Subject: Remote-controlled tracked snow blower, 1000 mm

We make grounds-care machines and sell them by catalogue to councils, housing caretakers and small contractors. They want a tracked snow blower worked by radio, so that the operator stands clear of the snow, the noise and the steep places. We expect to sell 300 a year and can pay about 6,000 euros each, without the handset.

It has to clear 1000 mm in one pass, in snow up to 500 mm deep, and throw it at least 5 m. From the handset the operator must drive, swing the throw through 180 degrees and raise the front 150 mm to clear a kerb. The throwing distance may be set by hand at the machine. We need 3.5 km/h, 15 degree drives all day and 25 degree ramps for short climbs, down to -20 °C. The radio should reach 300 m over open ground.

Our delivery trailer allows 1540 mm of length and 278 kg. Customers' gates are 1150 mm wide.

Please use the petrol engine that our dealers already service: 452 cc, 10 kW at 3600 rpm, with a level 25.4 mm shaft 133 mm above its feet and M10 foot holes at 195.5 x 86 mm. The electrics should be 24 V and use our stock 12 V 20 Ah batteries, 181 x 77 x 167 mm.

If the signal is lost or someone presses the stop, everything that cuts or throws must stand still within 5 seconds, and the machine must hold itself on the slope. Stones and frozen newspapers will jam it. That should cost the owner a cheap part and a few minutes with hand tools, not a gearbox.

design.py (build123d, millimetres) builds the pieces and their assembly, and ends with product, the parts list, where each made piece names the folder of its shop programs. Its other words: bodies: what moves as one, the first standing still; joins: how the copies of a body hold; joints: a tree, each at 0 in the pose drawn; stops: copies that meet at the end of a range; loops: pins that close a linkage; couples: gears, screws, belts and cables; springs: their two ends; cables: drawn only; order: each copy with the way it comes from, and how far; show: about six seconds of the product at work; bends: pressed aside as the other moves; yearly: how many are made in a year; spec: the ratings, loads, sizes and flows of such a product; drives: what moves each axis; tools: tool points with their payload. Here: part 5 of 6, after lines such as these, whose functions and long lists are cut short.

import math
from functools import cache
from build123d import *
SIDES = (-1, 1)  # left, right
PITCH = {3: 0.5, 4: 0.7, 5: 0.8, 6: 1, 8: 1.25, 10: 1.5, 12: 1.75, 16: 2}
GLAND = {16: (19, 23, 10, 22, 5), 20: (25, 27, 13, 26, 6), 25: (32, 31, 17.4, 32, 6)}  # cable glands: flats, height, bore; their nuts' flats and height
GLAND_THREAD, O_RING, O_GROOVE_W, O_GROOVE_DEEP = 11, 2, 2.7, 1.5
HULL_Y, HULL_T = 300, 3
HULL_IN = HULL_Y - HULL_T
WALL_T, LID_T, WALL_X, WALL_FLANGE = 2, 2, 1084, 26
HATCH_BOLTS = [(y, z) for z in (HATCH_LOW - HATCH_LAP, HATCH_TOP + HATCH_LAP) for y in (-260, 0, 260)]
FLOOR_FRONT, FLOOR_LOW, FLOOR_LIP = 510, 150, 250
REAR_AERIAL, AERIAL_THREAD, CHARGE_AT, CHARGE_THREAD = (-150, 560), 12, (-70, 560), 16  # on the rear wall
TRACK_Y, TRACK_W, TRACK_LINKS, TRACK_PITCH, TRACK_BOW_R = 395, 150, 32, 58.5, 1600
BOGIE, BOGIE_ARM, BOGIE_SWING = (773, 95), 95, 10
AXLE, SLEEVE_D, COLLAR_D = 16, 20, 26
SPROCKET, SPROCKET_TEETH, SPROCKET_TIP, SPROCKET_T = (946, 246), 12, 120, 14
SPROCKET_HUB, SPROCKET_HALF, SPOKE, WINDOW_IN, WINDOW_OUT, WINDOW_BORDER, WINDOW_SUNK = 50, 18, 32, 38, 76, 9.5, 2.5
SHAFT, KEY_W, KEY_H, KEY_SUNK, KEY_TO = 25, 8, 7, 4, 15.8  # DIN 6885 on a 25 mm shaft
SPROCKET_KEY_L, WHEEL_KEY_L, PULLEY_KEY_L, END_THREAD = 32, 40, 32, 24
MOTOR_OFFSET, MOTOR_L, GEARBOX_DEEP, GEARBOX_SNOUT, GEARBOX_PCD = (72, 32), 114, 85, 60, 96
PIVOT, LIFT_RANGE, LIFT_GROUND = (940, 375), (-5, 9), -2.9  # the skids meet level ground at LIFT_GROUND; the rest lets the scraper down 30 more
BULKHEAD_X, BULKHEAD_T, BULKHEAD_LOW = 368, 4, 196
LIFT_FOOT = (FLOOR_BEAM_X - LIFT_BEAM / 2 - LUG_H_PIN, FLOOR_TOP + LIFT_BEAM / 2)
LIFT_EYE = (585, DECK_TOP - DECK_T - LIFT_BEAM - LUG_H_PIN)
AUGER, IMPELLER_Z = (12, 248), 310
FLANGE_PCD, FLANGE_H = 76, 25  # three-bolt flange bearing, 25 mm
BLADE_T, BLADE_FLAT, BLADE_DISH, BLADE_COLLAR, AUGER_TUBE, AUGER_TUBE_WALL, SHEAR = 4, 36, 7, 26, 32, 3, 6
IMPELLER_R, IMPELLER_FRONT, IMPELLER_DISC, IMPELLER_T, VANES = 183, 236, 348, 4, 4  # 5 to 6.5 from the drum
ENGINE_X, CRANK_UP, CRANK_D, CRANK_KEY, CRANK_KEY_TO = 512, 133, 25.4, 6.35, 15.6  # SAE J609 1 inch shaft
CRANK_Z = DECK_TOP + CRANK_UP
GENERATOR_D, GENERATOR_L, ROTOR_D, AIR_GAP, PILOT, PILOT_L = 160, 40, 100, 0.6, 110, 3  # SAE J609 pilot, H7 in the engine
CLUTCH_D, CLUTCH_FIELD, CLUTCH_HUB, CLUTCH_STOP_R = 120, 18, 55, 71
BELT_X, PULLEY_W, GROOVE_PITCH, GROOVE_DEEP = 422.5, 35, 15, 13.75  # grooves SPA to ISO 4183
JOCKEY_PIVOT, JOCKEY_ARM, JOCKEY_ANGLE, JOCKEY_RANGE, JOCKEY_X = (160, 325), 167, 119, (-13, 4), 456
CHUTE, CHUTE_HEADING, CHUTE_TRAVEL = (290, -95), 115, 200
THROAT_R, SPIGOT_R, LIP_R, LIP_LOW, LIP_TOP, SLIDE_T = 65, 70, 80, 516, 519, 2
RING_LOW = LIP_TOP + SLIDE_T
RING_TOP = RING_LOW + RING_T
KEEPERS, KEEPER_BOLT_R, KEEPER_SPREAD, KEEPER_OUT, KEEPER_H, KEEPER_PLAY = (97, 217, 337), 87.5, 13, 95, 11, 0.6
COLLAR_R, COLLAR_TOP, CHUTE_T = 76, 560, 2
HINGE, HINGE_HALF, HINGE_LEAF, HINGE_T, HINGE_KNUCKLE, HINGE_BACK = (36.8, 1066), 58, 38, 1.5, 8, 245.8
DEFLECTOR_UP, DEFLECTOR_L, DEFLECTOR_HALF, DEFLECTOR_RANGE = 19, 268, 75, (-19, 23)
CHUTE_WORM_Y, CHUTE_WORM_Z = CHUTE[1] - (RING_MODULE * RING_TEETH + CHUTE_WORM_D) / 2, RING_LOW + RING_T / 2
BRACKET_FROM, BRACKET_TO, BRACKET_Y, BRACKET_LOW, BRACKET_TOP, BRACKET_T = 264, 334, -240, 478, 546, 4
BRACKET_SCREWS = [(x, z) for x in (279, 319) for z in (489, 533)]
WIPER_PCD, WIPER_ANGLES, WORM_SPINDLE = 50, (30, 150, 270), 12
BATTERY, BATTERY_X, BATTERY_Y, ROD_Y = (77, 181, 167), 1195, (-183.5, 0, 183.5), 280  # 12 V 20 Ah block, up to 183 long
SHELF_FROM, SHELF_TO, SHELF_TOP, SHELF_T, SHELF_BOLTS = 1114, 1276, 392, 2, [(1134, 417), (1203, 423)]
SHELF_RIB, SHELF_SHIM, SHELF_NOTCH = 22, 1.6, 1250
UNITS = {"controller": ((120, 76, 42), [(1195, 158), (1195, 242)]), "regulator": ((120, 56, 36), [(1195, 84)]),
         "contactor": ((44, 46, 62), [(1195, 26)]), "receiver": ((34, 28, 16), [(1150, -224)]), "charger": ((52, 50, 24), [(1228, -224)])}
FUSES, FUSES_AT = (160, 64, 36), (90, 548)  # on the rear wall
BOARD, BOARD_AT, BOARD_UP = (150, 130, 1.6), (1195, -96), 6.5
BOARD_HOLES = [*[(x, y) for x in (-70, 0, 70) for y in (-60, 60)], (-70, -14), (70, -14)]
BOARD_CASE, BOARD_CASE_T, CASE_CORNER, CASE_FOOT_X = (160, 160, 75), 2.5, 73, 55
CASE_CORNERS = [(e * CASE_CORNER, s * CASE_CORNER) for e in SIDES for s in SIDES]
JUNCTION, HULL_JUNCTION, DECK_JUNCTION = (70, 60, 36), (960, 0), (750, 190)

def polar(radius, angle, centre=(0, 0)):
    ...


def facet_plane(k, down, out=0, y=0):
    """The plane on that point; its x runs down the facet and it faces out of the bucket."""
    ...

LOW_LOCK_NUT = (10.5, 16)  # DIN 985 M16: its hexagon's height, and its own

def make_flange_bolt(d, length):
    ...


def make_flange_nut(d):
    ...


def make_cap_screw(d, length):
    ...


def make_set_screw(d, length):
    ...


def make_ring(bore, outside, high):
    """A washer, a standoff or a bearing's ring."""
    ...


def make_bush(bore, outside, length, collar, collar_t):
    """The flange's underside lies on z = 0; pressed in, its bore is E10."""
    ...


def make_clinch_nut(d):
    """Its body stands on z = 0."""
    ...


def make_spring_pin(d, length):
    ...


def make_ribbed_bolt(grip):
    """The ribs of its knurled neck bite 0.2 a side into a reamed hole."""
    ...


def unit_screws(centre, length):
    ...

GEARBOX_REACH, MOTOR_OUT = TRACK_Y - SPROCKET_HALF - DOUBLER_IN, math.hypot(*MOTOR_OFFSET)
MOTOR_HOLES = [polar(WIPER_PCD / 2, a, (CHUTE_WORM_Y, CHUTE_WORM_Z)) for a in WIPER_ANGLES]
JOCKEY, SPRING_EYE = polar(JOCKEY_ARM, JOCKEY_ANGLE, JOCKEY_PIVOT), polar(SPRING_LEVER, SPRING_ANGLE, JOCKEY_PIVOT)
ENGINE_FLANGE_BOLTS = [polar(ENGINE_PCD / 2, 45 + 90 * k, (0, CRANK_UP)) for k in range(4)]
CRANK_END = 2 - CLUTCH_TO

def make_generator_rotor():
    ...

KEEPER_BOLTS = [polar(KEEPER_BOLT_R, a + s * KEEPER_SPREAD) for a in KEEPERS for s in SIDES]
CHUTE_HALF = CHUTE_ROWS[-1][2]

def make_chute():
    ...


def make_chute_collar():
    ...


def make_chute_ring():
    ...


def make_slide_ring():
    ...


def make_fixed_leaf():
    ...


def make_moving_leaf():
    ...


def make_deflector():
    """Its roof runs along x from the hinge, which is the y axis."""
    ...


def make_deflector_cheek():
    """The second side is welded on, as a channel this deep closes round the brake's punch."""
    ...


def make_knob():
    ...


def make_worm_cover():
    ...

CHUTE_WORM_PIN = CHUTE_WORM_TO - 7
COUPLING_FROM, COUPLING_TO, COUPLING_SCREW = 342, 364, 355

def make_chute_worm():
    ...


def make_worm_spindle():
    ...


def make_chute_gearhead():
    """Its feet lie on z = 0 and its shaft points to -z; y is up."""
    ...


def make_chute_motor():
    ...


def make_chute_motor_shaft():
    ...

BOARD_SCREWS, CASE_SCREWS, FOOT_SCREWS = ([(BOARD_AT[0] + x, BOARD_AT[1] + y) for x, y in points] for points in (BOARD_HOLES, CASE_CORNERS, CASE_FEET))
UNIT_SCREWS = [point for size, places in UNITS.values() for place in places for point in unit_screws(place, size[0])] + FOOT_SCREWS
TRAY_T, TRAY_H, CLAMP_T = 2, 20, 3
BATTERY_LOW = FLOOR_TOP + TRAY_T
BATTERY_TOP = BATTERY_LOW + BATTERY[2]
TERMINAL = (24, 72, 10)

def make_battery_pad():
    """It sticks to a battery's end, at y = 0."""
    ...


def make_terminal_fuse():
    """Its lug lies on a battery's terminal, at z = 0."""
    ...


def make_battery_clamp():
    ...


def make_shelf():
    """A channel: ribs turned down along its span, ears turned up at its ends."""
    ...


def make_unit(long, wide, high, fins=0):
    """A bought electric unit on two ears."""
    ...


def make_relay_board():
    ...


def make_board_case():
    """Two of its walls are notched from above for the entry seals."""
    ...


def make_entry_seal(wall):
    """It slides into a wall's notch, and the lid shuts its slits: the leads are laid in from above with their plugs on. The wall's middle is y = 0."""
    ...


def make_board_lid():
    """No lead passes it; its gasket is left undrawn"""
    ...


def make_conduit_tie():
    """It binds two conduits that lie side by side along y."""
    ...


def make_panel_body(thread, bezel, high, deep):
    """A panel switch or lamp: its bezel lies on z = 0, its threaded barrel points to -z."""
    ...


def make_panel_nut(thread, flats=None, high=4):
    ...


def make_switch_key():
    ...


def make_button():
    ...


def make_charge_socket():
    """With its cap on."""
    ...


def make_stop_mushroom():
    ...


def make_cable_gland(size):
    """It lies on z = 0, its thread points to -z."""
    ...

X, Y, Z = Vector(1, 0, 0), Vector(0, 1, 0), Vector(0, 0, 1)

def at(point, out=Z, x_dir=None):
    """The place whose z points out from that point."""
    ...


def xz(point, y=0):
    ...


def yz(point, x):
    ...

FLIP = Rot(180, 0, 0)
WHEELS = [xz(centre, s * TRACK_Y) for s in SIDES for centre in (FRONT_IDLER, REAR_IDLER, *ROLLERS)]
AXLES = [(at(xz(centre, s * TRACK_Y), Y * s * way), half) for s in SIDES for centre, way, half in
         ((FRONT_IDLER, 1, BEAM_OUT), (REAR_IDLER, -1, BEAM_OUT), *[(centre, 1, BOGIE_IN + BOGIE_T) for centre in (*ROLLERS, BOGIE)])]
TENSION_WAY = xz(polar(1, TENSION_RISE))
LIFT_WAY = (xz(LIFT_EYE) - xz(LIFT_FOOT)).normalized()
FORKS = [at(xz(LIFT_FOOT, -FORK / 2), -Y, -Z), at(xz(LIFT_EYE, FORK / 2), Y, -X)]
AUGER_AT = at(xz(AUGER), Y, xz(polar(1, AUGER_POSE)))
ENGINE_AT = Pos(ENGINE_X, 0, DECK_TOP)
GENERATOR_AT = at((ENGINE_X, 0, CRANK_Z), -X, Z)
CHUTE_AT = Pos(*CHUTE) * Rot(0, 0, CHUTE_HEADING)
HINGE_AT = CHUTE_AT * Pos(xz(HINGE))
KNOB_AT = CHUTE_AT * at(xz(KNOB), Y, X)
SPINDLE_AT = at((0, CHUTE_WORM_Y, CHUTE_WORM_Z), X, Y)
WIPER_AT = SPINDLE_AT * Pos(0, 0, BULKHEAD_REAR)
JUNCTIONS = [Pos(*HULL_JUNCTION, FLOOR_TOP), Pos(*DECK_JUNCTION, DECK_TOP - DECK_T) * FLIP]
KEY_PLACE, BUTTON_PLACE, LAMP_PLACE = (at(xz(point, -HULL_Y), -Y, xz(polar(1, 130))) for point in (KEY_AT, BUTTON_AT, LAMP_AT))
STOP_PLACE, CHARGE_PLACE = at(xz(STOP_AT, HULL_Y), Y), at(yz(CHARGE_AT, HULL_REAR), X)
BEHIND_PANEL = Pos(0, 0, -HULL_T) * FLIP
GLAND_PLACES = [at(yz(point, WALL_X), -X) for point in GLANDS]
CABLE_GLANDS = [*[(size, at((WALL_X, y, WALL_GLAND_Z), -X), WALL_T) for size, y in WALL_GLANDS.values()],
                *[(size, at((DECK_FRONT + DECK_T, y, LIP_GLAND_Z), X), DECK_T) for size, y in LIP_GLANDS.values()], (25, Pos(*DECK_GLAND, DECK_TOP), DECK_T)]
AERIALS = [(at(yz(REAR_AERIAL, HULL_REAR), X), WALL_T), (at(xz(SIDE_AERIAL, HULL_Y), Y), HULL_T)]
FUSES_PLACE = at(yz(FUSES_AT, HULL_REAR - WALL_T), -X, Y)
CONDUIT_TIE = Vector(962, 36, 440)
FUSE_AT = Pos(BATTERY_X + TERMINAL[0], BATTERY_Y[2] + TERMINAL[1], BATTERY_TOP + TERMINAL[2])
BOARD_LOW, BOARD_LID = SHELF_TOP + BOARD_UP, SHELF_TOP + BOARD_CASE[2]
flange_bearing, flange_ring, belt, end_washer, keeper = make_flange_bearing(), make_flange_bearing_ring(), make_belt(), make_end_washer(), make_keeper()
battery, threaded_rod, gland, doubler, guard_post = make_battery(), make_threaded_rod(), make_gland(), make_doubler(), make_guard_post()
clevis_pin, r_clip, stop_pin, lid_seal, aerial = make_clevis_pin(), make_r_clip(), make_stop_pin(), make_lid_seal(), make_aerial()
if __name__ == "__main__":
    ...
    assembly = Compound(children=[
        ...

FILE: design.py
        GENERATOR_AT * make_generator_rotor(),  # Generator rotor-1
        *[ENGINE_AT * at(yz(point, 10 - GENERATOR_L), -X) * make_cap_screw(8, 45) for point in ENGINE_FLANGE_BOLTS],  # Generator screw

        Pos(*CHUTE, LIP_TOP) * make_slide_ring(),  # Slide ring-1
        CHUTE_AT * make_chute_ring(),  # Chute ring-1
        CHUTE_AT * make_chute_collar(),  # Chute collar-1
        CHUTE_AT * make_chute(),  # Chute-1
        *[CHUTE_AT * Rot(0, 0, a) * Pos(0, 0, RING_LOW) * keeper for a in KEEPERS],  # Keeper
        *[CHUTE_AT * Pos(x, y, RING_TOP) * make_flange_bolt(5, 16) for x, y in KEEPER_BOLTS],  # Keeper bolt
        HINGE_AT * Rot(0, -HINGE_BACK, 0) * make_fixed_leaf(),  # Fixed hinge leaf-1
        HINGE_AT * Rot(0, -DEFLECTOR_UP, 0) * make_moving_leaf(),  # Moving hinge leaf-1
        HINGE_AT * Rot(0, -DEFLECTOR_UP, 0) * make_deflector(),  # Deflector-1
        HINGE_AT * Rot(0, -DEFLECTOR_UP, 0) * make_deflector_cheek(),  # Deflector cheek-1
        KNOB_AT * Pos(0, 0, CHUTE_HALF - CHUTE_T) * FLIP * make_ribbed_bolt(CHUTE_T),  # Knob bolt-1
        KNOB_AT * Pos(0, 0, CHUTE_HALF) * make_ring(8.4, 24, 2),  # Friction washer-1
        KNOB_AT * Pos(0, 0, DEFLECTOR_HALF) * make_ring(8.4, 24, 2),  # Knob washer-1
        KNOB_AT * Pos(0, 0, DEFLECTOR_HALF + 2) * make_knob(),  # Knob-1
        *[SPINDLE_AT * end * make_bush(WORM_SPINDLE, 14, 9, 20, 1) for end in (Pos(0, 0, BRACKET_FROM + BRACKET_T), Pos(0, 0, BRACKET_TO - BRACKET_T) * FLIP)],  # Spindle bush
        SPINDLE_AT * make_worm_spindle(),  # Worm spindle-1
        SPINDLE_AT * Pos(0, 0, CHUTE[0]) * make_chute_worm(),  # Chute worm-1
        SPINDLE_AT * at((10, 0, CHUTE_WORM_PIN), X) * make_spring_pin(4, 20),  # Spindle pin-1
        SPINDLE_AT * at((-10, 0, COUPLING_SCREW), -X) * make_set_screw(5, 6),  # Spindle set screw-1
        Location() * make_worm_cover(),  # Worm cover-1
        *[at(xz(point, BRACKET_Y - CHUTE_T), -Y) * make_cap_screw(4, 6) for point in BRACKET_SCREWS],  # Worm cover screw
        WIPER_AT * make_chute_gearhead(),  # Chute gearhead-1
        WIPER_AT * make_chute_motor(),  # Chute motor-1
        WIPER_AT * make_chute_motor_shaft(),  # Chute motor shaft-1
        *[at(yz(point, BULKHEAD_X), -X) * make_flange_bolt(6, 16) for point in MOTOR_HOLES],  # Chute motor bolt

        *[Pos(BATTERY_X, y, BATTERY_LOW) * battery for y in BATTERY_Y],  # Battery
        *[Pos(BATTERY_X, BATTERY_Y[k] + s * BATTERY[1] / 2, BATTERY_LOW) * Rot(0, 0, 90 - 90 * s) * make_battery_pad() for k in (0, 2) for s in SIDES],  # Battery pad
        FUSE_AT * make_terminal_fuse(),  # Starter fuse-1
        FUSE_AT * Pos(0, 0, 3) * make_flange_bolt(5, 10),  # Terminal bolt-1
        Pos(BATTERY_X - 12, 0, BATTERY_TOP) * make_battery_clamp(),  # Battery clamp-1
        *[Pos(BATTERY_X - 12, s * ROD_Y, FLOOR_LOW + 191) * threaded_rod for s in SIDES],  # Battery rod
        *[Pos(BATTERY_X - 12, s * ROD_Y, BATTERY_TOP + CLAMP_T) * make_flange_nut(6) for s in SIDES],  # Battery nut
        *[Pos(BATTERY_X - 12, s * ROD_Y, FLOOR_LOW) * FLIP * make_flange_nut(6) for s in SIDES],  # Battery nut
        Location() * make_shelf(),  # Shelf-1
        *[at(xz(point, s * HULL_Y), Y * s) * make_flange_bolt(6, 16) for s in SIDES for point in SHELF_BOLTS],  # Shelf bolt
        *[at(xz(point, s * HULL_IN), Y * -s) * make_ring(6.4, 12, SHELF_SHIM) for s in SIDES for point in SHELF_BOLTS],  # Shelf washer
        *[at(xz(point, s * (HULL_IN - SHELF_SHIM - SHELF_T)), Y * -s) * make_flange_nut(6) for s in SIDES for point in SHELF_BOLTS],  # Shelf nut
        *[Pos(*place, SHELF_TOP) * make_unit(*UNITS["controller"][0], 7) for place in UNITS["controller"][1]],  # Motor controller
        Pos(*UNITS["regulator"][1][0], SHELF_TOP) * make_unit(*UNITS["regulator"][0], 5),  # Charge regulator-1
        Pos(*UNITS["contactor"][1][0], SHELF_TOP) * make_unit(*UNITS["contactor"][0]),  # Main contactor-1
        FUSES_PLACE * make_unit(*FUSES),  # Fuse block-1
        *[FUSES_PLACE * Pos(x, y, -WALL_T) * FLIP * make_clinch_nut(4) for x, y in unit_screws((0, 0), FUSES[0])],  # Fuse block nut
        *[FUSES_PLACE * Pos(x, y, 3) * make_cap_screw(4, 8) for x, y in unit_screws((0, 0), FUSES[0])],  # Fuse block screw
        *[place * aerial for place, _ in AERIALS],  # Aerial
        *[place * Pos(0, 0, -wall) * FLIP * make_panel_nut(AERIAL_THREAD) for place, wall in AERIALS],  # Aerial nut
        Pos(*UNITS["receiver"][1][0], SHELF_TOP) * make_unit(*UNITS["receiver"][0]),  # Radio receiver-1
        Pos(*UNITS["charger"][1][0], SHELF_TOP) * make_unit(*UNITS["charger"][0]),  # Starter battery charger-1
        *[Pos(x, y, SHELF_TOP - SHELF_T) * FLIP * make_clinch_nut(4) for x, y in UNIT_SCREWS],  # Unit nut
        *[Pos(x, y, SHELF_TOP + 3) * make_cap_screw(4, 8) for x, y in UNIT_SCREWS],  # Unit screw
        Pos(*BOARD_AT, SHELF_TOP) * make_board_case(),  # Board case-1
        Pos(*BOARD_AT, BOARD_LID) * make_board_lid(),  # Board case lid-1
        Pos(BOARD_AT[0], BOARD_AT[1] - (BOARD_CASE[1] - BOARD_CASE_T) / 2, SHELF_TOP) * make_entry_seal(-1),  # Left entry seal-1
        Pos(BOARD_AT[0], BOARD_AT[1] + (BOARD_CASE[1] - BOARD_CASE_T) / 2, SHELF_TOP) * make_entry_seal(1),  # Right entry seal-1
        *[Pos(x, y, BOARD_LID + BOARD_CASE_T) * make_cap_screw(4, 12) for x, y in CASE_SCREWS],  # Case screw
        Pos(*BOARD_AT, BOARD_LOW) * make_relay_board(),  # Relay board-1
        *[Pos(x, y, BOARD_LOW + BOARD[2]) * make_cap_screw(3, 6) for x, y in BOARD_SCREWS],  # Board screw
        *[place * make_unit(*JUNCTION) for place in JUNCTIONS],  # Junction box
        *[place * Pos(x, y, 3) * make_cap_screw(4, 8) for place in JUNCTIONS for x, y in unit_screws((0, 0), JUNCTION[0])],  # Junction screw
        *[Pos(x, y, FLOOR_LOW) * FLIP * make_clinch_nut(4) for x, y in unit_screws(HULL_JUNCTION, JUNCTION[0])],  # Junction nut
        KEY_PLACE * make_panel_body(19, 24, 5, 34),  # Key switch-1
        KEY_PLACE * make_switch_key(),  # Switch key-1
        KEY_PLACE * BEHIND_PANEL * make_panel_nut(19),  # Key switch nut-1
        BUTTON_PLACE * make_button(),  # Start button-1
        BUTTON_PLACE * BEHIND_PANEL * make_panel_nut(16),  # Start button nut-1
        LAMP_PLACE * make_panel_body(12, 16, 5, 24),  # Pilot lamp-1
        LAMP_PLACE * BEHIND_PANEL * make_panel_nut(12),  # Pilot lamp nut-1
        STOP_PLACE * make_panel_body(22, 30, 8, 48),  # Emergency stop-1
        STOP_PLACE * make_stop_mushroom(),  # Emergency stop head-1
        STOP_PLACE * BEHIND_PANEL * make_panel_nut(22),  # Emergency stop nut-1
        CHARGE_PLACE * make_charge_socket(),  # Charge socket-1
        CHARGE_PLACE * Pos(0, 0, -WALL_T) * FLIP * make_panel_nut(CHARGE_THREAD),  # Charge socket nut-1
        *[place * gland for place in GLAND_PLACES],  # Conduit gland
        *[place * Pos(0, 0, -WALL_T) * FLIP * make_panel_nut(25) for place in GLAND_PLACES],  # Gland nut
        Pos(CONDUIT_TIE) * make_conduit_tie(),  # Conduit tie-1
        *[place * make_cable_gland(20) for size, place, _ in CABLE_GLANDS if size == 20],  # Large gland
        *[place * Pos(0, 0, -wall) * FLIP * make_panel_nut(20, *GLAND[20][3:]) for size, place, wall in CABLE_GLANDS if size == 20],  # Large gland nut
        *[place * make_cable_gland(16) for size, place, _ in CABLE_GLANDS if size == 16],  # Small gland
        *[place * Pos(0, 0, -wall) * FLIP * make_panel_nut(16, *GLAND[16][3:]) for size, place, wall in CABLE_GLANDS if size == 16],  # Small gland nut
        *[place * make_cable_gland(25) for size, place, _ in CABLE_GLANDS if size == 25],  # Generator gland
        *[place * Pos(0, 0, -wall) * FLIP * make_panel_nut(25, *GLAND[25][3:]) for size, place, wall in CABLE_GLANDS if size == 25],  # Generator gland nut
    ])


# ---------------------------------------------------------------- the product

BLACK, GREY, ZINC, YELLOW_ZINC = "#1c1d1f paint", "#c9c9c7 paint", "zinc steel", "#b9a56b zinc steel"
S235, S355, BRIGHT, FREE_CUTTING = "mild steel S235", "structural steel S355", "steel C45", "free-cutting steel 11SMnPb30"
ENGINE = "petrol engine 452 cc, 10 kW at 3600 rpm, 25.4 mm shaft, 5 L tank, electric and rope start, low-oil switch, 24 V fuel valve that shuts without current"
GEARMOTOR = "brushless geared motor 24 V 800 W, 30:1, 100 rpm, with Hall sensors and spring-applied brake"
GENERATOR = "permanent-magnet generator 28 V 1800 W, three-phase, for a 25.4 mm crankshaft"
LIFTER = "electric linear actuator 24 V 5 A, 8000 N (16000 N at rest), 4 mm/s, stroke 60, long front fork, self-locking, with end switches"
CLUTCH = "electromagnetic power take-off clutch and brake 24 V 2 A, 80 N m, spring-applied brake 5 N m, bore 25.4, pulley 90 with two SPA grooves"
BOARD_BOX = "sealed electronics case IP65 160 x 160 x 78, with gasket, four feet and two slit entry seals for leads with plugs"
WIPER = "worm gear motor 24 V 50 W, 250 rpm, 1.2 N m, with Hall sensor, 10 mm shaft with flat"
FLANGE_UNIT = "three-bolt flange bearing unit, sealed, bore 25, bolt circle 76"
JOCKEY_UNIT = "flat idler pulley 90 x 34 on sealed ball bearings, bore 12"
SEALED_BEARING = "sealed deep groove ball bearing 6004-2RS C3, 20 x 42 x 12, greased for life, to -40 C"
THRUST_BEARING = "angular contact ball bearing 7205 B, 25 x 52 x 15"
HINGE_UNIT = "steel butt hinge 116 x 76 x 1.5, undrilled, for welding"


def made(finish, *names, material=S235):
    return {name: {"folder": name.lower().replace(" ", "_"), "material": material, "finish": finish} for name in names}


def bought(name, material, finish, grams, *threads, **more):
    return {"bought": name, "material": material, "finish": finish, "grams": grams, **({"threads": list(threads)} if threads else {}), **more}


def standard(name, *pieces, finish=ZINC):
    return {piece: {"bought": name, **({"finish": finish} if finish else {})} for piece in pieces}


def thread(d, start, end, male=False, pitch=None):
    return {"male": male, "d": d, "pitch": pitch or PITCH[d], "from": list(start), "to": list(end)}


def flange_bolts(d, length, *pieces, patch=False):
    """Those that go into a tapped hole have a locking patch; the others get a serrated nut."""
    lock = ", with thread-locking patch" if patch else ""
    grams = round(0.0062 * d * d * (length + 2.7 * d), 1)
    return {piece: bought(f"hex flange bolt M{d} x {length}, class 8.8, zinc plated, DIN 6921{lock}", "steel, class 8.8", ZINC, grams, thread(d, (0, 0, -2 * PITCH[d]), (0, 0, -length), True)) for piece in pieces}


def flange_nuts(d, *pieces):
    return {piece: bought(f"serrated flange nut M{d}, class 8, zinc plated, DIN 6923", "steel, class 8", ZINC, round(0.015 * d ** 3, 1), thread(d, (0, 0, 0), (0, 0, d))) for piece in pieces}


def plain_bush(bore, outside, length, collar, grams):
    return bought(f"flanged plain bush {bore} x {outside} x {length}, flange {collar}, plastic", "filled pa6 with solid lubricant", "dark grey plastic", grams)


def spring_pin(d, length, grams):
    return bought(f"slotted spring pin ISO 8752 {d} x {length}, heavy duty", "spring steel", "oiled spring steel", grams)


def parallel_key(length):
    return bought(f"parallel key DIN6885 A 8 x 7 x {length}, steel C45", BRIGHT, "bright steel", round(0.41 * length))


def panel_unit(piece, name, d, deep, finish, grams):
    return {piece: bought(name, "nickel-plated brass and plastic", finish, grams, thread(d, (0, 0, 0), (0, 0, -deep), True, 1)),
            f"{piece} nut": bought(f"panel nut M{d} x 1", "brass", "nickel", 4, thread(d, (0, 0, 0), (0, 0, 4), pitch=1))}


def cable_gland(piece, size, cables, grams):
    return {piece: bought(f"cable gland M{size} x 1.5, long thread, cable {cables} mm, nylon, IP68", "PA6", "black plastic", grams, thread(size, (0, 0, 0), (0, 0, -GLAND_THREAD), True, 1.5)),
            f"{piece} nut": bought(f"gland lock nut M{size} x 1.5", "PA6", "black plastic", 2, thread(size, (0, 0, 0), (0, 0, GLAND[size][4]), pitch=1.5))}


def c(name, *numbers):
    """Copies of a piece by their numbers."""
    return [f"{name}-{n}" for n in numbers]


def every(name, count):
    return c(name, *range(1, count + 1))


def one(*names):
    return [f"{name}-1" for name in names]


def put(copies, way=None, travel=None, **more):
    return {"put": copies, **({"from": list(way), "travel": travel} if way is not None else {}), **more}


def steps(*moves):
    return {"path": [list(move) for move in moves]}


def group(name, *parts):
    return {"group": name, "steps": list(parts)}


def joined(how, first, *others):
    return [[first, other, how] for other in others]


def hinge(name, on, moves, point, axis, **more):
    return {"name": name, "type": "hinge", "on": on, "moves": moves, "at": list(point), "axis": list(axis), **more}


ENGINE_PARTS = one("Engine", "Valve cover", "Valve cover boss", "Head shield", "Throttle plate", "Exhaust pipe", "Muffler", "Air cleaner", "Intake", "Carburettor",
                   "Recoil starter", "Fuel tank", "Filler ring", "Fuel cap")
SIDE_NAMES = ("left", "right")
WHEEL_NAMES = [f"{hand} {wheel}" for hand in SIDE_NAMES for wheel in ("front idler", "rear idler", "front roller", "rear roller")]
WHEEL_COPIES = [name for k in (1, 2) for name in (f"Front idler-{k}", f"Rear idler-{k}", f"Roller-{2 * k - 1}", f"Roller-{2 * k}")]
SLEEVE_COPIES = [f"{kind} sleeve-{4 * k + n}" for k in (0, 1) for kind in ("Idler", "Roller") for n in (1, 2, 3, 4)]
AXLE_BOLTS = [copy for k in (0, 1) for copy in (*c("Idler bolt", 2 * k + 1, 2 * k + 2), *c("Bogie bolt", 3 * k + 1, 3 * k + 2, 3 * k + 3))]
BLADE_COPIES = every("Left auger blade", 4) + every("Right auger blade", 4)
CHUTE_AXES = Plane(CHUTE_AT)

pieces = {
    **made(BLACK, "Hull floor", "Left side plate", "Right side plate", "Doubler", "Floor beam", "Box wall", "Rear wall", "Battery hatch", "Rear step", "Rear grip",
           "Battery tray", "Cross tube", "Beam side", "Beam top", "Tension plate", "Bogie boss", "Lug", "Lid", "Tension yoke", "Arm", "Arm foot", "Deck", "Bulkhead",
           "Belly cover", "Gusset", "Lift lug", "Motor shield", "Jockey post", "Jockey arm", "Jockey boss", "Spring stud", "Guard post", "Guard sill", "Guard back", "Belt pan", "Pan back",
           "Pan cover", "Float lug", "Vent baffle", "Lid baffle", "Guard skirt", "Guard pad", "Sprocket guard",
           "Lift beam", "Pivot boss", "Worm bracket", "Tool holder", "Skid", "Runner", "Stay", "Impeller hub", "Impeller disc", "Impeller vane", "Auger tube",
           "Belt guard", "Guard front", "Chute ring", "Chute collar", "Deflector", "Deflector cheek", "Worm cover"),
    **made(BLACK, "Chute", material="steel DC01"),
    **made("#34363a paint", "Left auger blade", "Right auger blade", material=S355),
    **made(GREY, "Bucket shell", "Bucket side", "Drum", "Drum back", "Neck", "Neck liner", "Neck lid", "Stop pin", "Neck ring", "Strut", "Heel"),
    **made(ZINC, "Bogie plate", "Shaft spacer", "Battery clamp", "Shelf"),
    **made(ZINC, "Roller", "Idler sleeve", "Roller sleeve", "Bogie sleeve", "Pivot sleeve", "Worm spindle", material=FREE_CUTTING),
    "Front idler": {"folder": "idler", "material": FREE_CUTTING, "finish": "blackened steel"},  # zinc plated as the rear one, then passivated black
    "Rear idler": {"folder": "idler", "material": FREE_CUTTING, "finish": ZINC},
    **made(BLACK, "Scraper", "End washer", material="wear steel 450 HB"),
    **made(ZINC, "Sprocket", material="ductile iron"),
    **made(BLACK, "Large pulley", material="cast iron"),
    **made(ZINC, "Impeller shaft", "Auger shaft", material=BRIGHT),
    **made("aluminium", "Gearcase", material="aluminium A356"),  # 160 ml of worm-gear oil stand to its level plug, and cover the worm's lowest threads and its bearings' lowest balls; the oil is not drawn
    **made("aluminium", "Side cover", "End cover", material="aluminium 6061-T6"),
    **made("steel", "Worm", material="case-hardening steel 16MnCr5"),
    **made("black plastic", "Slide ring", "Keeper", "Chute worm", material="acetal (POM)"),
    **made("green", "Relay board", material="FR4"),

    # The M16 bolts are tightened to 70 N m, which their sleeves bear, and the end bolts to 30 N m. The screws in the generator and the set screws go in with thread locker.
    **standard("ISO4017 M16x140", "Idler bolt"), **standard("ISO4017 M16x150", "Bogie bolt"), **standard("ISO4017 M16x80", "Pivot bolt"),
    **standard("ISO4017 M12x90", "Tension screw"), **standard("ISO4035 M12", "Tension nut"), **standard("ISO4017 M10x40", "Engine bolt", finish="steel"),
    **standard("ISO7040 M16", "Axle nut", "Sprocket nut"), **standard("ISO7040 M6", "Shear nut"),
    **standard("ISO7089 M16", "Axle washer", "Pivot washer", finish=YELLOW_ZINC), **standard("ISO7089 M6", "Shelf washer"),
    **standard("ISO7089 M8", "Lid washer", finish=YELLOW_ZINC), "Lid spring washer": bought("spring lock washer DIN 127 M8", "spring steel", YELLOW_ZINC, 1.8),
    **standard("ISO4762 M8x16", "Lid screw"), **standard("ISO4032 M8", "Lid nut", finish="steel"), **standard("ISO4762 M8x12", "Level plug", "Drain plug", "Clutch stop screw"),
    **standard("ISO4762 M8x45", "Generator screw"), **standard("ISO4762 M4x6", "Clip screw"), **standard("ISO4762 M4x8", "Unit screw", "Junction screw", "Fuse block screw"),
    **standard("ISO4762 M3x6", "Board screw"), **standard("ISO4026 M6x6", "Bearing set screw"), **standard("ISO4026 M5x6", "Spindle set screw"),
    **standard("ISO4762 M4x12", "Case screw"), **standard("ROD M6x200", "Battery rod"),
    "Wheel bearing outer": bought(SEALED_BEARING, "bearing steel", "steel", 47), "Wheel bearing inner": bought(SEALED_BEARING, "bearing steel", "steel", 22),
    "Worm bearing outer": bought(THRUST_BEARING, "bearing steel", "steel", 90), "Worm bearing inner": bought(THRUST_BEARING, "bearing steel", "steel", 45),
    **standard("CLINCH M4", "Unit nut", "Junction nut", "Clip nut", "Fuse block nut"), **standard("CLINCH M6", "Hatch nut", "Guard nut", "Belly nut", "Pan cover nut"),
    **standard("ORING 97x2", "Side cover O-ring", finish=None), **standard("ORING 49x2", "End cover O-ring", finish=None),
    "Plug ring": bought("flat sealing ring DIN 7603 8 x 12 x 1, copper, for M8", "copper", "copper", 0.5),
    **flange_bolts(5, 10, "Terminal bolt"), **flange_bolts(6, 16, "Scraper bolt", "Shelf bolt", "Shield bolt"), **flange_bolts(8, 16, "Skid bolt"), **flange_bolts(8, 20, "Bulkhead bolt"),
    **flange_bolts(10, 20, "Foot bolt"), **flange_bolts(10, 25, "Stay top bolt"), **flange_bolts(10, 30, "Stay bolt"), **flange_bolts(6, 12, "Blanking bolt"),
    **flange_bolts(5, 16, "Keeper bolt", patch=True), **flange_bolts(6, 12, "Guard bolt", "Hatch bolt", "Belly bolt", "Pan bolt", "Pan cover bolt", "Sprocket guard bolt", patch=True), **flange_bolts(6, 16, "Cover bolt", "Chute motor bolt", patch=True),
    **flange_bolts(8, 16, "Bearing bolt", patch=True), **flange_bolts(8, 20, "Gearbox bolt", patch=True), **flange_bolts(10, 25, "End bolt", patch=True),
    **flange_nuts(6, "Scraper nut", "Battery nut", "Shelf nut", "Shield nut", "Blanking nut"), **flange_nuts(8, "Skid nut", "Bulkhead nut"), **flange_nuts(10, "Foot nut", "Stay nut", "Engine nut"),
    "Sprocket washer": bought("large or penny washer ISO7093 M16, 50 x 3, zinc steel", "steel", YELLOW_ZINC, 41),
    "Tension washer": bought("spherical washer with wide conical seat DIN 6319 C and G, for M12, 36 across, zinc plated", "steel", ZINC, 40),
    "Pivot nut": bought("low nylon-insert lock nut M16, class 8, zinc plated, DIN 985", "steel, class 8", ZINC, 29, thread(AXLE, (0, 0, 0), (0, 0, LOW_LOCK_NUT[1]))),
    "Friction washer": bought("large nylon washer DIN 9021 M8, 8.4 x 24 x 2", "PA6", "black plastic", 0.9),
    "Knob washer": bought("large or penny washer ISO7093 M8, 24 x 2, zinc steel", "steel", ZINC, 6),
    **dict.fromkeys(("Bogie bush", "Pivot bush", "Jockey bush"), plain_bush(20, 23, 16.5, 30, 3)), "Spindle bush": plain_bush(12, 14, 9, 20, 0.7),
    "Gearcase bush": bought("flanged plain bush 25 x 28 x 16.5, flange 35, bronze", "bronze", "bronze", 22),
    "Worm pin": spring_pin(5, 30, 2.8), "Impeller pin": spring_pin(6, 40, 5.3), "Spindle pin": spring_pin(4, 20, 1.2),
    "Wheel key": parallel_key(WHEEL_KEY_L), "Sprocket key": parallel_key(SPROCKET_KEY_L), "Pulley key": parallel_key(PULLEY_KEY_L),
    "Crank key": bought("parallel key 1/4 inch square x 80, round ends", BRIGHT, "bright steel", 25),
    "Shaft seal": bought("rotary shaft seal 25 x 40 x 7, type A, nbr", "rubber", "black rubber", 12),  # it goes on over a thin fitting sleeve that covers key seat and cross holes
    "Worm wheel": bought("throated worm wheel, module 4, 20 teeth, left hand, centres 62, bore 25 with two keyways", "phosphor bronze", "bronze", 1620),
    "Breather": bought("gearbox breather M8 with lip valve, opens at 0.2 bar", "brass", "brass", 10, thread(8, (0, 0, 0), (0, 0, -8), True)),
    "Clevis pin": bought("clevis pin ISO2341 B 12 x 40, 3.2 mm cross hole, zinc-plated", "steel", ZINC, 44),
    "R-clip": bought("R-clip 2.5 mm, for 9 to 13 mm pin, DIN11024, zinc-plated", "spring steel", ZINC, 4, flexible=True),
    "Worm shims": bought("shim rings DIN 988 42 x 52, steel, 0.1 to 0.5 thick, stacked to suit", "steel", "steel", 5.4),
    "Pivot shims": bought("shim washers 17 x 30 x 0.5, steel, stacked to suit", "steel", ZINC, 7.5),
    "Lid seal": bought("self-adhesive closed-cell EPDM foam strip 8 x 8", "foam", "black rubber", 1.5),
    "Battery pad": bought("self-adhesive closed-cell EPDM foam pad 100 x 50 x 3.5", "foam", "black rubber", 2.5),
    "Grommet": bought("rubber grommet for a 14 mm hole in 2 mm sheet, cable 5", "rubber", "black rubber", 1.5),
    "Conduit tie": bought("cable tie 4.8 x 200, nylon, black", "PA6", "black plastic", 1.2),
    "Jockey spring": bought("extension spring 3.5 x 25, 44 coils, hooks, free length 194, 3.4 N/mm, initial tension 90 N", "spring steel", ZINC, 235),
    "Worm cover screw": bought("socket head cap screw M4 x 6, class 8.8, zinc plated, DIN 912, with thread-locking patch", "steel, class 8.8", ZINC, 1.4, thread(4, (0, 0, -2 * PITCH[4]), (0, 0, -6), True)),
    "Jockey bolt": bought("hex bolt M12 x 45, class 8.8, zinc plated, with thread-locking patch", "steel, class 8.8", ZINC, 52, thread(12, (0, 0, -4), (0, 0, -45), True)),
    "Shear bolt": bought("grooved auger shear bolt M6 x 40, parts at 50 N m on a 25 mm shaft", "mild steel", ZINC, 11, thread(SHEAR, (0, 0, -30), (0, 0, -40), True)),
    "Knob bolt": bought("knurled-neck bolt M8 x 25, zinc plated", "steel, class 8.8", ZINC, 15, thread(8, (0, 0, -25), (0, 0, -2.5), True)),
    "Knob": bought("wing knob 60, M8 threaded bush, through", "pa6, glass-filled", "black plastic", 26, thread(8, (0, 0, 0), (0, 0, 28))),
    "Tool clip": bought("spring tool clip 22 mm", "spring steel", "blackened steel", 8, flexible=True),
    "Clearing tool": bought("chute clearing tool, 440 mm", "PP", "black plastic", 160),
    "Fixed hinge leaf": bought(HINGE_UNIT, "mild steel", BLACK, 75), "Moving hinge leaf": bought(HINGE_UNIT, "mild steel", BLACK, 58),
    "Rubber track": bought("rubber track 150 wide, 32 links of 58.5, with steel cores and cords", "rubber", "#2e2f31 rubber", 8500),
    "V-belt": bought("wrapped aramid-cord V-belt 4L400, 12.7 x 8, datum length 999, for back idlers, to -35 C", "rubber", "black rubber", 100),
    "Jockey wheel": bought(JOCKEY_UNIT, "steel", "blackened steel", 480), "Jockey hub": bought(JOCKEY_UNIT, "steel", ZINC, 57),
    "Flange bearing": bought(FLANGE_UNIT, "cast iron", ZINC, 420, *[thread(8, (*polar(FLANGE_PCD / 2, a), 0), (*polar(FLANGE_PCD / 2, a), 8)) for a in (0, 120, 240)]),
    "Flange bearing ring": bought(FLANGE_UNIT, "bearing steel", "steel", 90, thread(6, (SHAFT / 2, 0, FLANGE_H - 4.2), (18.5, 0, FLANGE_H - 4.2))),
    "Travel gearbox": bought(GEARMOTOR, "cast aluminium", "dark grey paint", 4600, *[thread(8, (*p, 0), (*p, -18)) for p in (polar(GEARBOX_PCD / 2, 45 + 90 * k) for k in range(4))]),
    "Travel motor": bought(GEARMOTOR, "aluminium and steel", BLACK, 5200),
    "Travel shaft": bought(GEARMOTOR, "steel", "steel", 1000, thread(AXLE, (0, 0, GEARBOX_REACH + 2 * SPROCKET_HALF + 1), (0, 0, GEARBOX_REACH + 2 * SPROCKET_HALF + 30), True)),
    "Lift actuator": bought(LIFTER, "aluminium and steel", "dark grey paint", 1950), "Lift rod": bought(LIFTER, "stainless steel", "chrome", 680),
    "Clutch field": bought(CLUTCH, "steel and copper", ZINC, 1250), "Clutch pulley": bought(CLUTCH, "steel", ZINC, 2000),
    "Chute gearhead": bought(WIPER, "die-cast aluminium", "aluminium", 450, *[thread(6, (*polar(WIPER_PCD / 2, a), 0), (*polar(WIPER_PCD / 2, a), 14)) for a in WIPER_ANGLES]),
    "Chute motor": bought(WIPER, "steel", BLACK, 520), "Chute motor shaft": bought(WIPER, "steel", "steel", 35),
    "Engine": bought(ENGINE, "cast aluminium", "#b4ada2 paint", 22500, *[thread(8, (0, y, z), (18, y, z)) for y, z in ENGINE_FLANGE_BOLTS]),
    "Valve cover": bought(ENGINE, "pressed steel", BLACK, 250), "Valve cover boss": bought(ENGINE, "steel", ZINC, 30), "Head shield": bought(ENGINE, "pressed steel", ZINC, 200),
    "Exhaust pipe": bought(ENGINE, "cast iron", "#8a847c paint", 600), "Muffler": bought(ENGINE, "pressed steel", BLACK, 2100),
    "Air cleaner": bought(ENGINE, "PP", "#4a4846 plastic", 600), "Intake": bought(ENGINE, "PA6", "black plastic", 200), "Carburettor": bought(ENGINE, "die-cast aluminium", "aluminium", 450),
    "Recoil starter": bought(ENGINE, "pressed steel", BLACK, 2300), "Fuel tank": bought(ENGINE, "pressed steel", BLACK, 1900), "Fuel cap": bought(ENGINE, "steel", BLACK, 100),
    "Filler ring": bought(ENGINE, "steel", "chrome", 40), "Throttle plate": bought(ENGINE, "pressed steel", "chrome", 38),
    "Crankshaft": bought(ENGINE, "forged steel", "steel", 820, thread(10, (CRANK_END, 0, CRANK_UP), (CRANK_END + 28, 0, CRANK_UP))),
    "Generator stator": bought(GENERATOR, "aluminium, steel and copper", "aluminium", 2600, thread(8, (0, -CLUTCH_STOP_R, GENERATOR_L), (0, -CLUTCH_STOP_R, GENERATOR_L - 15))),
    "Generator rotor": bought(GENERATOR, "steel and magnets", "steel", 1600),
    "Battery": bought("sealed lead-acid battery 12 V 20 Ah, 181 x 77 x 167", "ABS and lead", "black plastic", 6200,
                      *[thread(5, (TERMINAL[0], s * TERMINAL[1], BATTERY[2] + 1), (TERMINAL[0], s * TERMINAL[1], BATTERY[2] + TERMINAL[2])) for s in SIDES]),
    "Starter fuse": bought("battery terminal fuse block 32 V: 150 A starter, 10 A charger, 5 A starter relay", "PBT and copper", "#c0281e plastic", 45),
    "Motor controller": bought("brushless motor controller 24 V, 40 A, 100 A peak, with brake output, potted", "aluminium", "aluminium", 480),
    "Charge regulator": bought("three-phase rectifier and charge regulator 28 V 65 A, potted, fed by the generator alone, with shunt input that limits the batteries' current to 6 A", "aluminium", "aluminium", 420),
    "Main contactor": bought("sealed dc contactor 24 V coil, 200 A", "PBT", "black plastic", 330),
    "Fuse block": bought("covered fuse and distribution block 32 V with minus bar and battery shunt: 125 A main, 80 A generator, 5 A controls, 10 A charge socket; "
                         "a section with its own feed for 5 A charger and self-resetting breakers 10 A lift, 5 A chute", "PBT", "black plastic", 520),
    "Radio receiver": bought("radio receiver 2.4 GHz, 8 channels, 5 V, with fail-safe and sockets for two aerials", "ABS", "black plastic", 20),
    **panel_unit("Aerial", "puck aerial 2.4 GHz, IP67, M12 stud, with coaxial lead", AERIAL_THREAD, 14, "black plastic", 45),
    "Board case": bought(BOARD_BOX, "polycarbonate", "#a9abad plastic", 240, *[thread(3, (x, y, BOARD_UP), (x, y, 1)) for x, y in BOARD_HOLES],
                         *[thread(4, (x, y, BOARD_CASE[2]), (x, y, BOARD_CASE[2] - 12)) for x, y in CASE_CORNERS]),
    **dict.fromkeys(("Left entry seal", "Right entry seal"), bought(BOARD_BOX, "rubber", "black rubber", 14)),
    "Board case lid": bought(BOARD_BOX, "polycarbonate", "#a9abad plastic", 76),
    "Starter battery charger": bought("dc charger 24 V to 13.8 V, 5 A, potted, draws nothing from its output when unfed", "aluminium", "aluminium", 110),
    "Junction box": bought("sealed junction box IP67 with keyed plugs", "PA6", "black plastic", 140),
    **panel_unit("Key switch", "key switch 19 mm, 24 V 5 A", 19, 20, "chrome", 45), "Switch key": bought("key switch 19 mm, 24 V 5 A", "brass", "nickel", 8),
    **panel_unit("Start button", "panel push button 16 mm, 24 V 3 A", 16, 18, "chrome", 16),
    **panel_unit("Charge socket", "charge socket M16, 2 poles, keyed, 30 V 10 A, IP67, with cap", CHARGE_THREAD, 14, "black plastic", 22),
    **panel_unit("Pilot lamp", "pilot lamp 12 mm, LED 24 V 0.3 W", 12, 16, "#c0281e plastic", 8),
    **panel_unit("Emergency stop", "emergency stop 22 mm, twist to release, 2 NC, 24 V 10 A", 22, 18, "yellow plastic", 45),
    "Emergency stop head": bought("emergency stop 22 mm, twist to release, 2 NC, 24 V 10 A", "PA6", "#c0281e plastic", 14),
    "Conduit gland": bought("conduit gland M25 for 18 mm corrugated conduit", "PA6", "black plastic", 16, thread(25, (0, 0, 0), (0, 0, -12), True, 1.5)),
    "Gland nut": bought("gland lock nut M25 x 1.5", "PA6", "black plastic", 3, thread(25, (0, 0, 0), (0, 0, 4), pitch=1.5)),
    **cable_gland("Large gland", 20, "7 to 13", 13), **cable_gland("Small gland", 16, "4.5 to 10", 7), **cable_gland("Generator gland", 25, "9 to 17", 22),
}

bodies = {
    "hull": [],
    **{name: [copy, *c("Wheel bearing outer", 2 * k + 1, 2 * k + 2)] for k, (name, copy) in enumerate(zip(WHEEL_NAMES, WHEEL_COPIES))},
    **{f"{hand} sprocket": [f"{name}-{k + 1}" for name in ("Travel shaft", "Sprocket key", "Sprocket", "Sprocket washer", "Sprocket nut")] for k, hand in enumerate(SIDE_NAMES)},

    **{f"{hand} bogie": [*c("Bogie plate", 2 * k + 1, 2 * k + 2), f"Bogie sleeve-{k + 1}", *SLEEVE_COPIES[8 * k + 4:8 * k + 8], *c("Wheel bearing inner", *range(8 * k + 5, 8 * k + 9)),
                         *AXLE_BOLTS[5 * k + 2:5 * k + 5], *[f"Axle {part}-{5 * k + n}" for part in ("washer", "nut") for n in (3, 4, 5)]] for k, hand in enumerate(SIDE_NAMES)},
    "swing frame": [*one("Deck", "Bulkhead", "Lift beam", "Jockey post", "Guard sill", "Motor shield", "Bucket shell", "Drum", "Drum back", "Neck", "Neck liner", "Neck lid", "Neck ring", "Worm bracket",
                         "Clearing tool", "Scraper", "Gearcase", "Side cover", "Side cover O-ring", "End cover", "End cover O-ring", "Level plug", "Drain plug", "Breather",
                         "Worm shims", "Lug", "Stay", "Stay top bolt", "Belt guard", "Guard front", "Guard back", "Guard skirt", "Belt pan", "Pan back", "Pan cover", "Grommet", "Jockey spring",
                         "Generator stator", "Clutch field", "Clutch stop screw", "Slide ring", "Worm cover", "Chute gearhead", "Chute motor"), *ENGINE_PARTS,
                    "Float lug-1", "End washer-3", "End bolt-3", "Junction box-2", *c("Junction screw", 3, 4),
                    *c("Large gland", 5, 6), *c("Large gland nut", 5, 6), "Generator gland-2", "Generator gland nut-2",
                    *[copy for count, names in ((2, ("Arm", "Arm foot", "Pivot boss", "Bucket side", "Strut", "Heel", "Tool holder", "Tool clip", "Clip screw", "Skid", "Runner", "Stop pin", "Plug ring",
                                                     "Gearcase bush", "Worm bearing outer", "V-belt", "Spindle bush", "Guard bolt", "Guard nut", "Clip nut", "Shield bolt", "Shield nut", "Stay bolt",
                                                     "Pan cover bolt", "Pan cover nut")),
                                                (3, ("Flange bearing", "Shaft seal", "Chute motor bolt", "Small gland", "Small gland nut", "Guard post", "Pan bolt", "Stay nut")),
                                                (4, ("Pivot bush", "Skid bolt", "Skid nut", "Foot bolt", "Foot nut", "Bulkhead bolt", "Bulkhead nut", "Engine bolt", "Engine nut",
                                                     "Generator screw", "Worm cover screw")),
                                                (6, ("Scraper bolt", "Scraper nut", "Cover bolt")), (9, ("Bearing bolt",))) for name in names for copy in every(name, count)]],
    "lift actuator": ["Lift actuator-1", "Clevis pin-1", "R-clip-1"],
    "lift rod": ["Lift rod-1", "Clevis pin-2", "R-clip-2"],
    "crankshaft": [*one("Crankshaft", "Crank key", "Generator rotor", "Clutch pulley"), "End washer-2", "End bolt-2"],
    "impeller": [*one("Impeller shaft", "Worm", "Impeller hub", "Impeller disc", "Shaft spacer", "Pulley key", "Large pulley", "End washer", "End bolt"), *every("Impeller vane", VANES),
                 "Worm pin-1", *every("Impeller pin", 2), *every("Worm bearing inner", 2), "Flange bearing ring-3", "Bearing set screw-3"],
    "auger": [*one("Auger shaft", "Worm wheel"), *every("Wheel key", 2), *BLADE_COPIES, *every("Auger tube", 4), *every("Shear bolt", 4), *every("Shear nut", 4),
              *every("Flange bearing ring", 2), *every("Bearing set screw", 2)],
    "jockey arm": [*one("Jockey arm", "Jockey boss", "Spring stud", "Jockey hub", "Jockey bolt"), "Pivot boss-3", *every("Jockey bush", 2)],
    "jockey wheel": one("Jockey wheel"),
    "chute": [*one("Chute ring", "Chute collar", "Chute", "Fixed hinge leaf", "Knob bolt", "Friction washer", "Knob washer"), *every("Keeper", 3), *every("Keeper bolt", 6)],
    "chute worm": one("Worm spindle", "Chute worm", "Spindle pin", "Spindle set screw", "Chute motor shaft"),
    "deflector": one("Deflector", "Deflector cheek", "Moving hinge leaf"),
    "knob": one("Knob"),
}

# All welds are MIG fillets; the hinge's leaves are spot welded.
joins = [
    *joined("weld", "Hull floor-1", *one("Left side plate", "Right side plate", "Box wall", "Rear wall", "Battery tray", "Floor beam"), *every("Cross tube", 3)),
    *joined("weld", "Floor beam-1", *one("Left side plate", "Right side plate", "Lift lug")),
    *[weld for k, hand in enumerate(SIDE_NAMES, 1) for weld in joined("weld", f"Gusset-{k}", f"{hand.capitalize()} side plate-1", "Cross tube-2")],
    *[weld for k, hand in enumerate(SIDE_NAMES, 1) for weld in joined("weld", f"Doubler-{k}", *one(f"{hand.capitalize()} side plate", "Hull floor", "Box wall"))],
    *[[f"{hand.capitalize()} side plate-1", f"Vent baffle-{k}", "weld"] for k, hand in enumerate(SIDE_NAMES, 1)], *joined("weld", "Lid-1", *every("Lid baffle", 2)),
    *[weld for wall in one("Box wall", "Rear wall") for weld in joined("weld", wall, *one("Left side plate", "Right side plate"))],
    *joined("weld", "Box wall-1", *c("Lid nut", 1, 2)), *joined("weld", "Rear wall-1", *one("Rear step", "Rear grip"), *c("Lid nut", 3, 4)),
    *[weld for k in (1, 2) for weld in joined("weld", f"Beam top-{k}", *c("Beam side", 2 * k - 1, 2 * k), f"Tension plate-{k}", *every("Cross tube", 3))],
    *[weld for n in range(1, 5) for weld in joined("weld", f"Beam side-{n}", f"Tension plate-{(n + 1) // 2}", f"Bogie boss-{(n + 1) // 2}")],
    *[weld for k in (1, 2) for weld in joined("weld", f"Arm-{k}", f"Arm foot-{k}", f"Pivot boss-{k}", *one("Deck", "Bulkhead", "Lift beam"))],
    *joined("weld", "Lift beam-1", "Deck-1", "Float lug-1"), ["Deck-1", "Float lug-1", "weld"],
    *[[f"Cross tube-{n}", f"Guard pad-{3 * k + n}", "weld"] for k in (0, 1) for n in (1, 2, 3)],
    *joined("weld", "Bulkhead-1", *one("Jockey post", "Guard sill"), *every("Guard post", 3)), *joined("weld", "Deck-1", *every("Engine bolt", 4)),
    *joined("weld", "Bucket shell-1", *every("Bucket side", 2), "Drum-1", *every("Strut", 2), *every("Heel", 2), *every("Tool holder", 2), "Lug-1"),
    *joined("weld", "Drum back-1", "Drum-1", "Neck-1", *every("Strut", 2)), *joined("weld", "Neck-1", *one("Drum", "Neck liner", "Neck lid", "Worm bracket")),
    *joined("weld", "Neck lid-1", "Neck ring-1", *every("Stop pin", 2)),
    *[[f"Skid-{k}", f"Runner-{k}", "weld"] for k in (1, 2)], ["Belt pan-1", "Pan back-1", "weld"],
    *joined("weld", "Belt guard-1", *one("Guard skirt", "Guard front", "Guard back")), *joined("weld", "Guard skirt-1", *one("Guard front", "Guard back")),
    *joined("weld", "Jockey arm-1", *one("Jockey boss", "Spring stud"), "Pivot boss-3"), *joined("press", "Pivot boss-3", *every("Jockey bush", 2)),
    *[[blade, f"Auger tube-{k // 2 + 1}", "weld"] for k, blade in enumerate(BLADE_COPIES)],
    *joined("weld", "Impeller disc-1", "Impeller hub-1", *every("Impeller vane", VANES)), *joined("weld", "Impeller hub-1", *every("Impeller vane", VANES)),
    *joined("weld", "Chute collar-1", "Chute ring-1", "Chute-1"), ["Chute-1", "Fixed hinge leaf-1", "weld"], *joined("weld", "Deflector-1", "Deflector cheek-1", "Moving hinge leaf-1"),
    ["Chute-1", "Knob bolt-1", "press"],  # its ribs cut into the sheet and keep it from turning; the knob pulls its head against the chute
    *[[WHEEL_COPIES[k // 2], f"Wheel bearing outer-{k + 1}", "press"] for k in range(16)],
    *[[SLEEVE_COPIES[k], f"Wheel bearing inner-{k + 1}", "press"] for k in range(16)],
    *[[f"{boss} boss-{(n + 1) // 2}", f"{boss} bush-{n}", "press"] for boss in ("Bogie", "Pivot") for n in range(1, 5)],
    *joined("press", "Gearcase-1", "Gearcase bush-1", *c("Shaft seal", 1, 3), *every("Worm bearing outer", 2)), *joined("press", "Side cover-1", "Gearcase bush-2", "Shaft seal-2"),
    *joined("press", "Impeller shaft-1", *every("Worm bearing inner", 2)),  # a light tap fit on the h6 bar, shut in between worm and outer rings
    *joined("press", "Impeller shaft-1", "Worm pin-1", *every("Impeller pin", 2)),
    *joined("press", "Rear wall-1", *every("Hatch nut", len(HATCH_BOLTS)), *every("Fuse block nut", 2)),
    *joined("press", "Hull floor-1", *every("Junction nut", 2), *every("Belly nut", 4)), *joined("press", "Deck-1", *every("Guard nut", 2)),
    *joined("press", "Belt pan-1", *every("Pan cover nut", 2)),
    *joined("press", "Shelf-1", *every("Unit nut", len(UNIT_SCREWS))), *[[f"Tool holder-{k}", f"Clip nut-{k}", "press"] for k in (1, 2)],
    *joined("press", "Worm bracket-1", *every("Spindle bush", 2)), ["Worm spindle-1", "Spindle pin-1", "press"],
    *joined("clamp", "Clearing tool-1", *every("Tool clip", 2)), *[[f"Clevis pin-{k}", f"R-clip-{k}", "clamp"] for k in (1, 2)], *joined("glue", "Lid-1", *every("Lid seal", 2)),
    *[join for k in (1, 3) for join in joined("glue", f"Battery-{k}", *c("Battery pad", k, k + 1))],
]

joints = [
    *[hinge(f"{hand} sprocket", "hull", f"{hand} sprocket", xz(SPROCKET, s * TRACK_Y), -Y) for s, hand in zip(SIDES, SIDE_NAMES)],
    *[hinge(f"{hand} bogie", "hull", f"{hand} bogie", xz(BOGIE, s * TRACK_Y), Y, range=[-BOGIE_SWING, BOGIE_SWING], holds_by="load") for s, hand in zip(SIDES, SIDE_NAMES)],
    *[hinge(name, f"{name.split()[0]} bogie" if "roller" in name else "hull", name, centre, -Y) for name, centre in zip(WHEEL_NAMES, WHEELS)],
    hinge("lift", "hull", "swing frame", xz(PIVOT), Y, range=list(LIFT_RANGE)),
    hinge("lift actuator", "hull", "lift actuator", xz(LIFT_FOOT), Y),
    {"name": "lift stroke", "type": "slide", "on": "lift actuator", "moves": "lift rod", "at": list(xz(LIFT_EYE)), "axis": list(LIFT_WAY)},
    hinge("crankshaft", "swing frame", "crankshaft", (ENGINE_X, 0, CRANK_Z), -X),
    hinge("impeller", "swing frame", "impeller", (BULKHEAD_X, 0, IMPELLER_Z), -X),
    hinge("auger", "swing frame", "auger", xz(AUGER), -Y),
    hinge("jockey arm", "swing frame", "jockey arm", yz(JOCKEY_PIVOT, JOCKEY_X), X, range=list(JOCKEY_RANGE)),
    hinge("jockey wheel", "jockey arm", "jockey wheel", yz(JOCKEY, BELT_X), X),
    # At each start the controller runs the chute to a stop pin, where its motor's pulses cease, and counts from there.
    hinge("chute", "swing frame", "chute", (*CHUTE, RING_LOW), Z, range=[180 - CHUTE_HEADING + s * CHUTE_TRAVEL / 2 for s in SIDES]),
    hinge("chute worm", "swing frame", "chute worm", (CHUTE[0], CHUTE_WORM_Y, CHUTE_WORM_Z), X),
    {"name": "knob", "type": "screw", "on": "chute", "moves": "knob", "at": list(KNOB_AT.position), "axis": list(CHUTE_AXES.y_dir), "pitch": PITCH[8], "range": [0, 5400], "comes_out": True},
    hinge("deflector", "chute", "deflector", HINGE_AT.position, CHUTE_AXES.y_dir, range=list(DEFLECTOR_RANGE), after={"knob": 180}, holds_by=["Friction washer-1", "Deflector-1"]),
]

def out_of(place):
    return Plane(place).z_dir


def each(name, ways, travel, first=1):
    """One step a copy, each from its own side."""
    return [put([f"{name}-{first + k}"], way, travel) for k, way in enumerate(ways)]


def sideways(name, count, travel, inward=False):
    """The left half of the copies from the left, the others from the right."""
    return [put(c(name, *range(k * count // 2 + 1, (k + 1) * count // 2 + 1)), Y * (-s if inward else s), travel) for k, s in enumerate(SIDES)]


def wheel_steps(k):
    return [put([WHEEL_COPIES[k]]), *[put([f"Wheel bearing {ring}-{2 * k + n}" for ring in ("outer", "inner")], Y * e, 20) for n, e in zip((1, 2), SIDES)]]


def sleeve_steps(k):
    return [put([SLEEVE_COPIES[2 * k + n]], Y * e, 60) for n, e in enumerate(SIDES)]


def axle_steps(n):
    way = out_of(AXLES[n - 1][0])
    return [put([AXLE_BOLTS[n - 1]], -way, 155), put(c("Axle washer", n), way, 50), put(c("Axle nut", n), way, 50)]


def beam_steps(k):
    return [group(f"beam {k}", put(c("Beam top", k)), *each("Beam side", (-Y, Y), 30, 2 * k - 1), put(c("Tension plate", k), -X, 170), put(c("Bogie boss", k), Y, 110)),
            put([f"@beam {k}"], -Z, 60)]


def running_gear_steps(k):
    out, wheel, axle = Y * SIDES[k - 1], 4 * k - 4, 5 * k - 4
    return [*each("Bogie bush", (-Y, Y), 20, 2 * k - 1), put(c("Bogie sleeve", k), out, 115),
            group(f"bare idler {k}", *wheel_steps(wheel)),
            group(f"tensioner {k}", put(c("Tension yoke", k)), put(c("Tension screw", k), -TENSION_WAY, 175), *each("Tension nut", [TENSION_WAY] * 3, 90, 3 * k - 2),
                  put(c("Tension washer", k), TENSION_WAY, 50), put([f"@bare idler {k}"], -TENSION_WAY, 90), *sleeve_steps(wheel)),
            put([f"@tensioner {k}"], **steps(TENSION_WAY * -45, X * -150)), *axle_steps(axle),
            *[step for n, way in ((1, X), (2, -Z), (3, -Z)) for step in (group(WHEEL_NAMES[wheel + n], *wheel_steps(wheel + n), *sleeve_steps(wheel + n)), put([f"@{WHEEL_NAMES[wheel + n]}"], way, 90))],
            *each("Bogie plate", (-Y, Y), 20, 2 * k - 1), *[step for n in (1, 4, 2, 3) for step in axle_steps(axle + n)],
            put([f"Travel {part}-{k}" for part in ("gearbox", "motor", "shaft")], turn={"at": list(xz(SPROCKET)), "axis": list(-Y), "angle": 90 * (k - 1)}, **steps(out * -153, Z * 460)),
            put(c("Gearbox bolt", *range(4 * k - 3, 4 * k + 1)), out, 30)]


def fork_steps(k, *way_out):
    return [put(c("Clevis pin", k), **steps(out_of(FORKS[k - 1]) * 60, *way_out)), put(c("R-clip", k), **steps(Plane(FORKS[k - 1]).x_dir * -30, *way_out))]


def facet_normal(k):
    return facet_plane(k, 0).z_dir


SPOKE_WAY = Plane(AUGER_AT).x_dir
order = [
    put(one("Hull floor")), put(every("Junction nut", 2), -Z, 10), put(every("Belly nut", 4), Z, 10), put(one("Floor beam"), Z, 20),
    *[step for k, (s, hand) in enumerate(zip(SIDES, SIDE_NAMES), 1)
      for step in (group(f"{hand} side", put(one(f"{hand.capitalize()} side plate")), put(c("Vent baffle", k), Y * -s, 20)), put([f"@{hand} side"], Y * s, 40))],
    put(one("Box wall"), Z, 480), put(every("Doubler", 2), Z, 330),
    group("rear wall", put(one("Rear wall")), put(every("Hatch nut", len(HATCH_BOLTS)), -X, 10), put(every("Fuse block nut", 2), X, 10)), put(["@rear wall"], X, 40),
    put(c("Lid nut", 1, 2), **steps(X * 30, Z * 30)), put(c("Lid nut", 3, 4), **steps(X * -30, Z * 30)), put(one("Rear step", "Rear grip"), X, 30), put(one("Battery tray", "Lift lug"), Z, 480),
    put(every("Cross tube", 3), -Z, 30), *sideways("Gusset", 2, 160), *sideways("Guard pad", 6, 20),
    *beam_steps(1), *beam_steps(2),
    put([*every("Large gland", 4), "Generator gland-1"], **steps(X * -20, Z * 460)), put([*every("Large gland nut", 4), "Generator gland nut-1"], **steps(X * 30, Z * 460)),
    *running_gear_steps(1), *running_gear_steps(2),
    *each("Blanking bolt", (-Y, Y, -X), 20), *each("Blanking nut", (Y, -Y), 20), put(["Blanking nut-3"], **steps(X * 40, Z * 60)),
    put(["Junction box-1"], Z, 480), put(c("Junction screw", 1, 2), Z, 20),
    put(one("Lift actuator", "Lift rod"), Z, 300), *fork_steps(1, Z * 300),

    *[group(f"tool holder {k}", put(c("Tool holder", k)), put(c("Clip nut", k), -facet_normal(2), 25)) for k in (1, 2)],
    group("bucket", put(one("Bucket shell")), *sideways("Bucket side", 2, 20), put(one("Drum"), X, 120), put(one("Neck"), Z, 130), put(one("Neck liner"), X, 150), put(one("Drum back"), X, 20),
          *sideways("Strut", 2, 40), put(every("Heel", 2), X, 100), put(one("Neck lid"), Z, 20), put(one("Neck ring"), Z, 20), put(every("Stop pin", 2), Z, 20), put(one("Worm bracket"), -Y, 40),
          *[put([f"@tool holder {k}"], facet_normal(2), 30) for k in (1, 2)], put(one("Lug"), -facet_normal(1), 40),
          put(one("Scraper"), facet_normal(7), 20), put(every("Scraper bolt", 6), -facet_normal(7), 20), put(every("Scraper nut", 6), facet_normal(7), 20)),
    group("worm shaft", put(one("Impeller shaft")), put(one("Worm"), -X, 100), put(one("Worm pin"), Z, 35)),
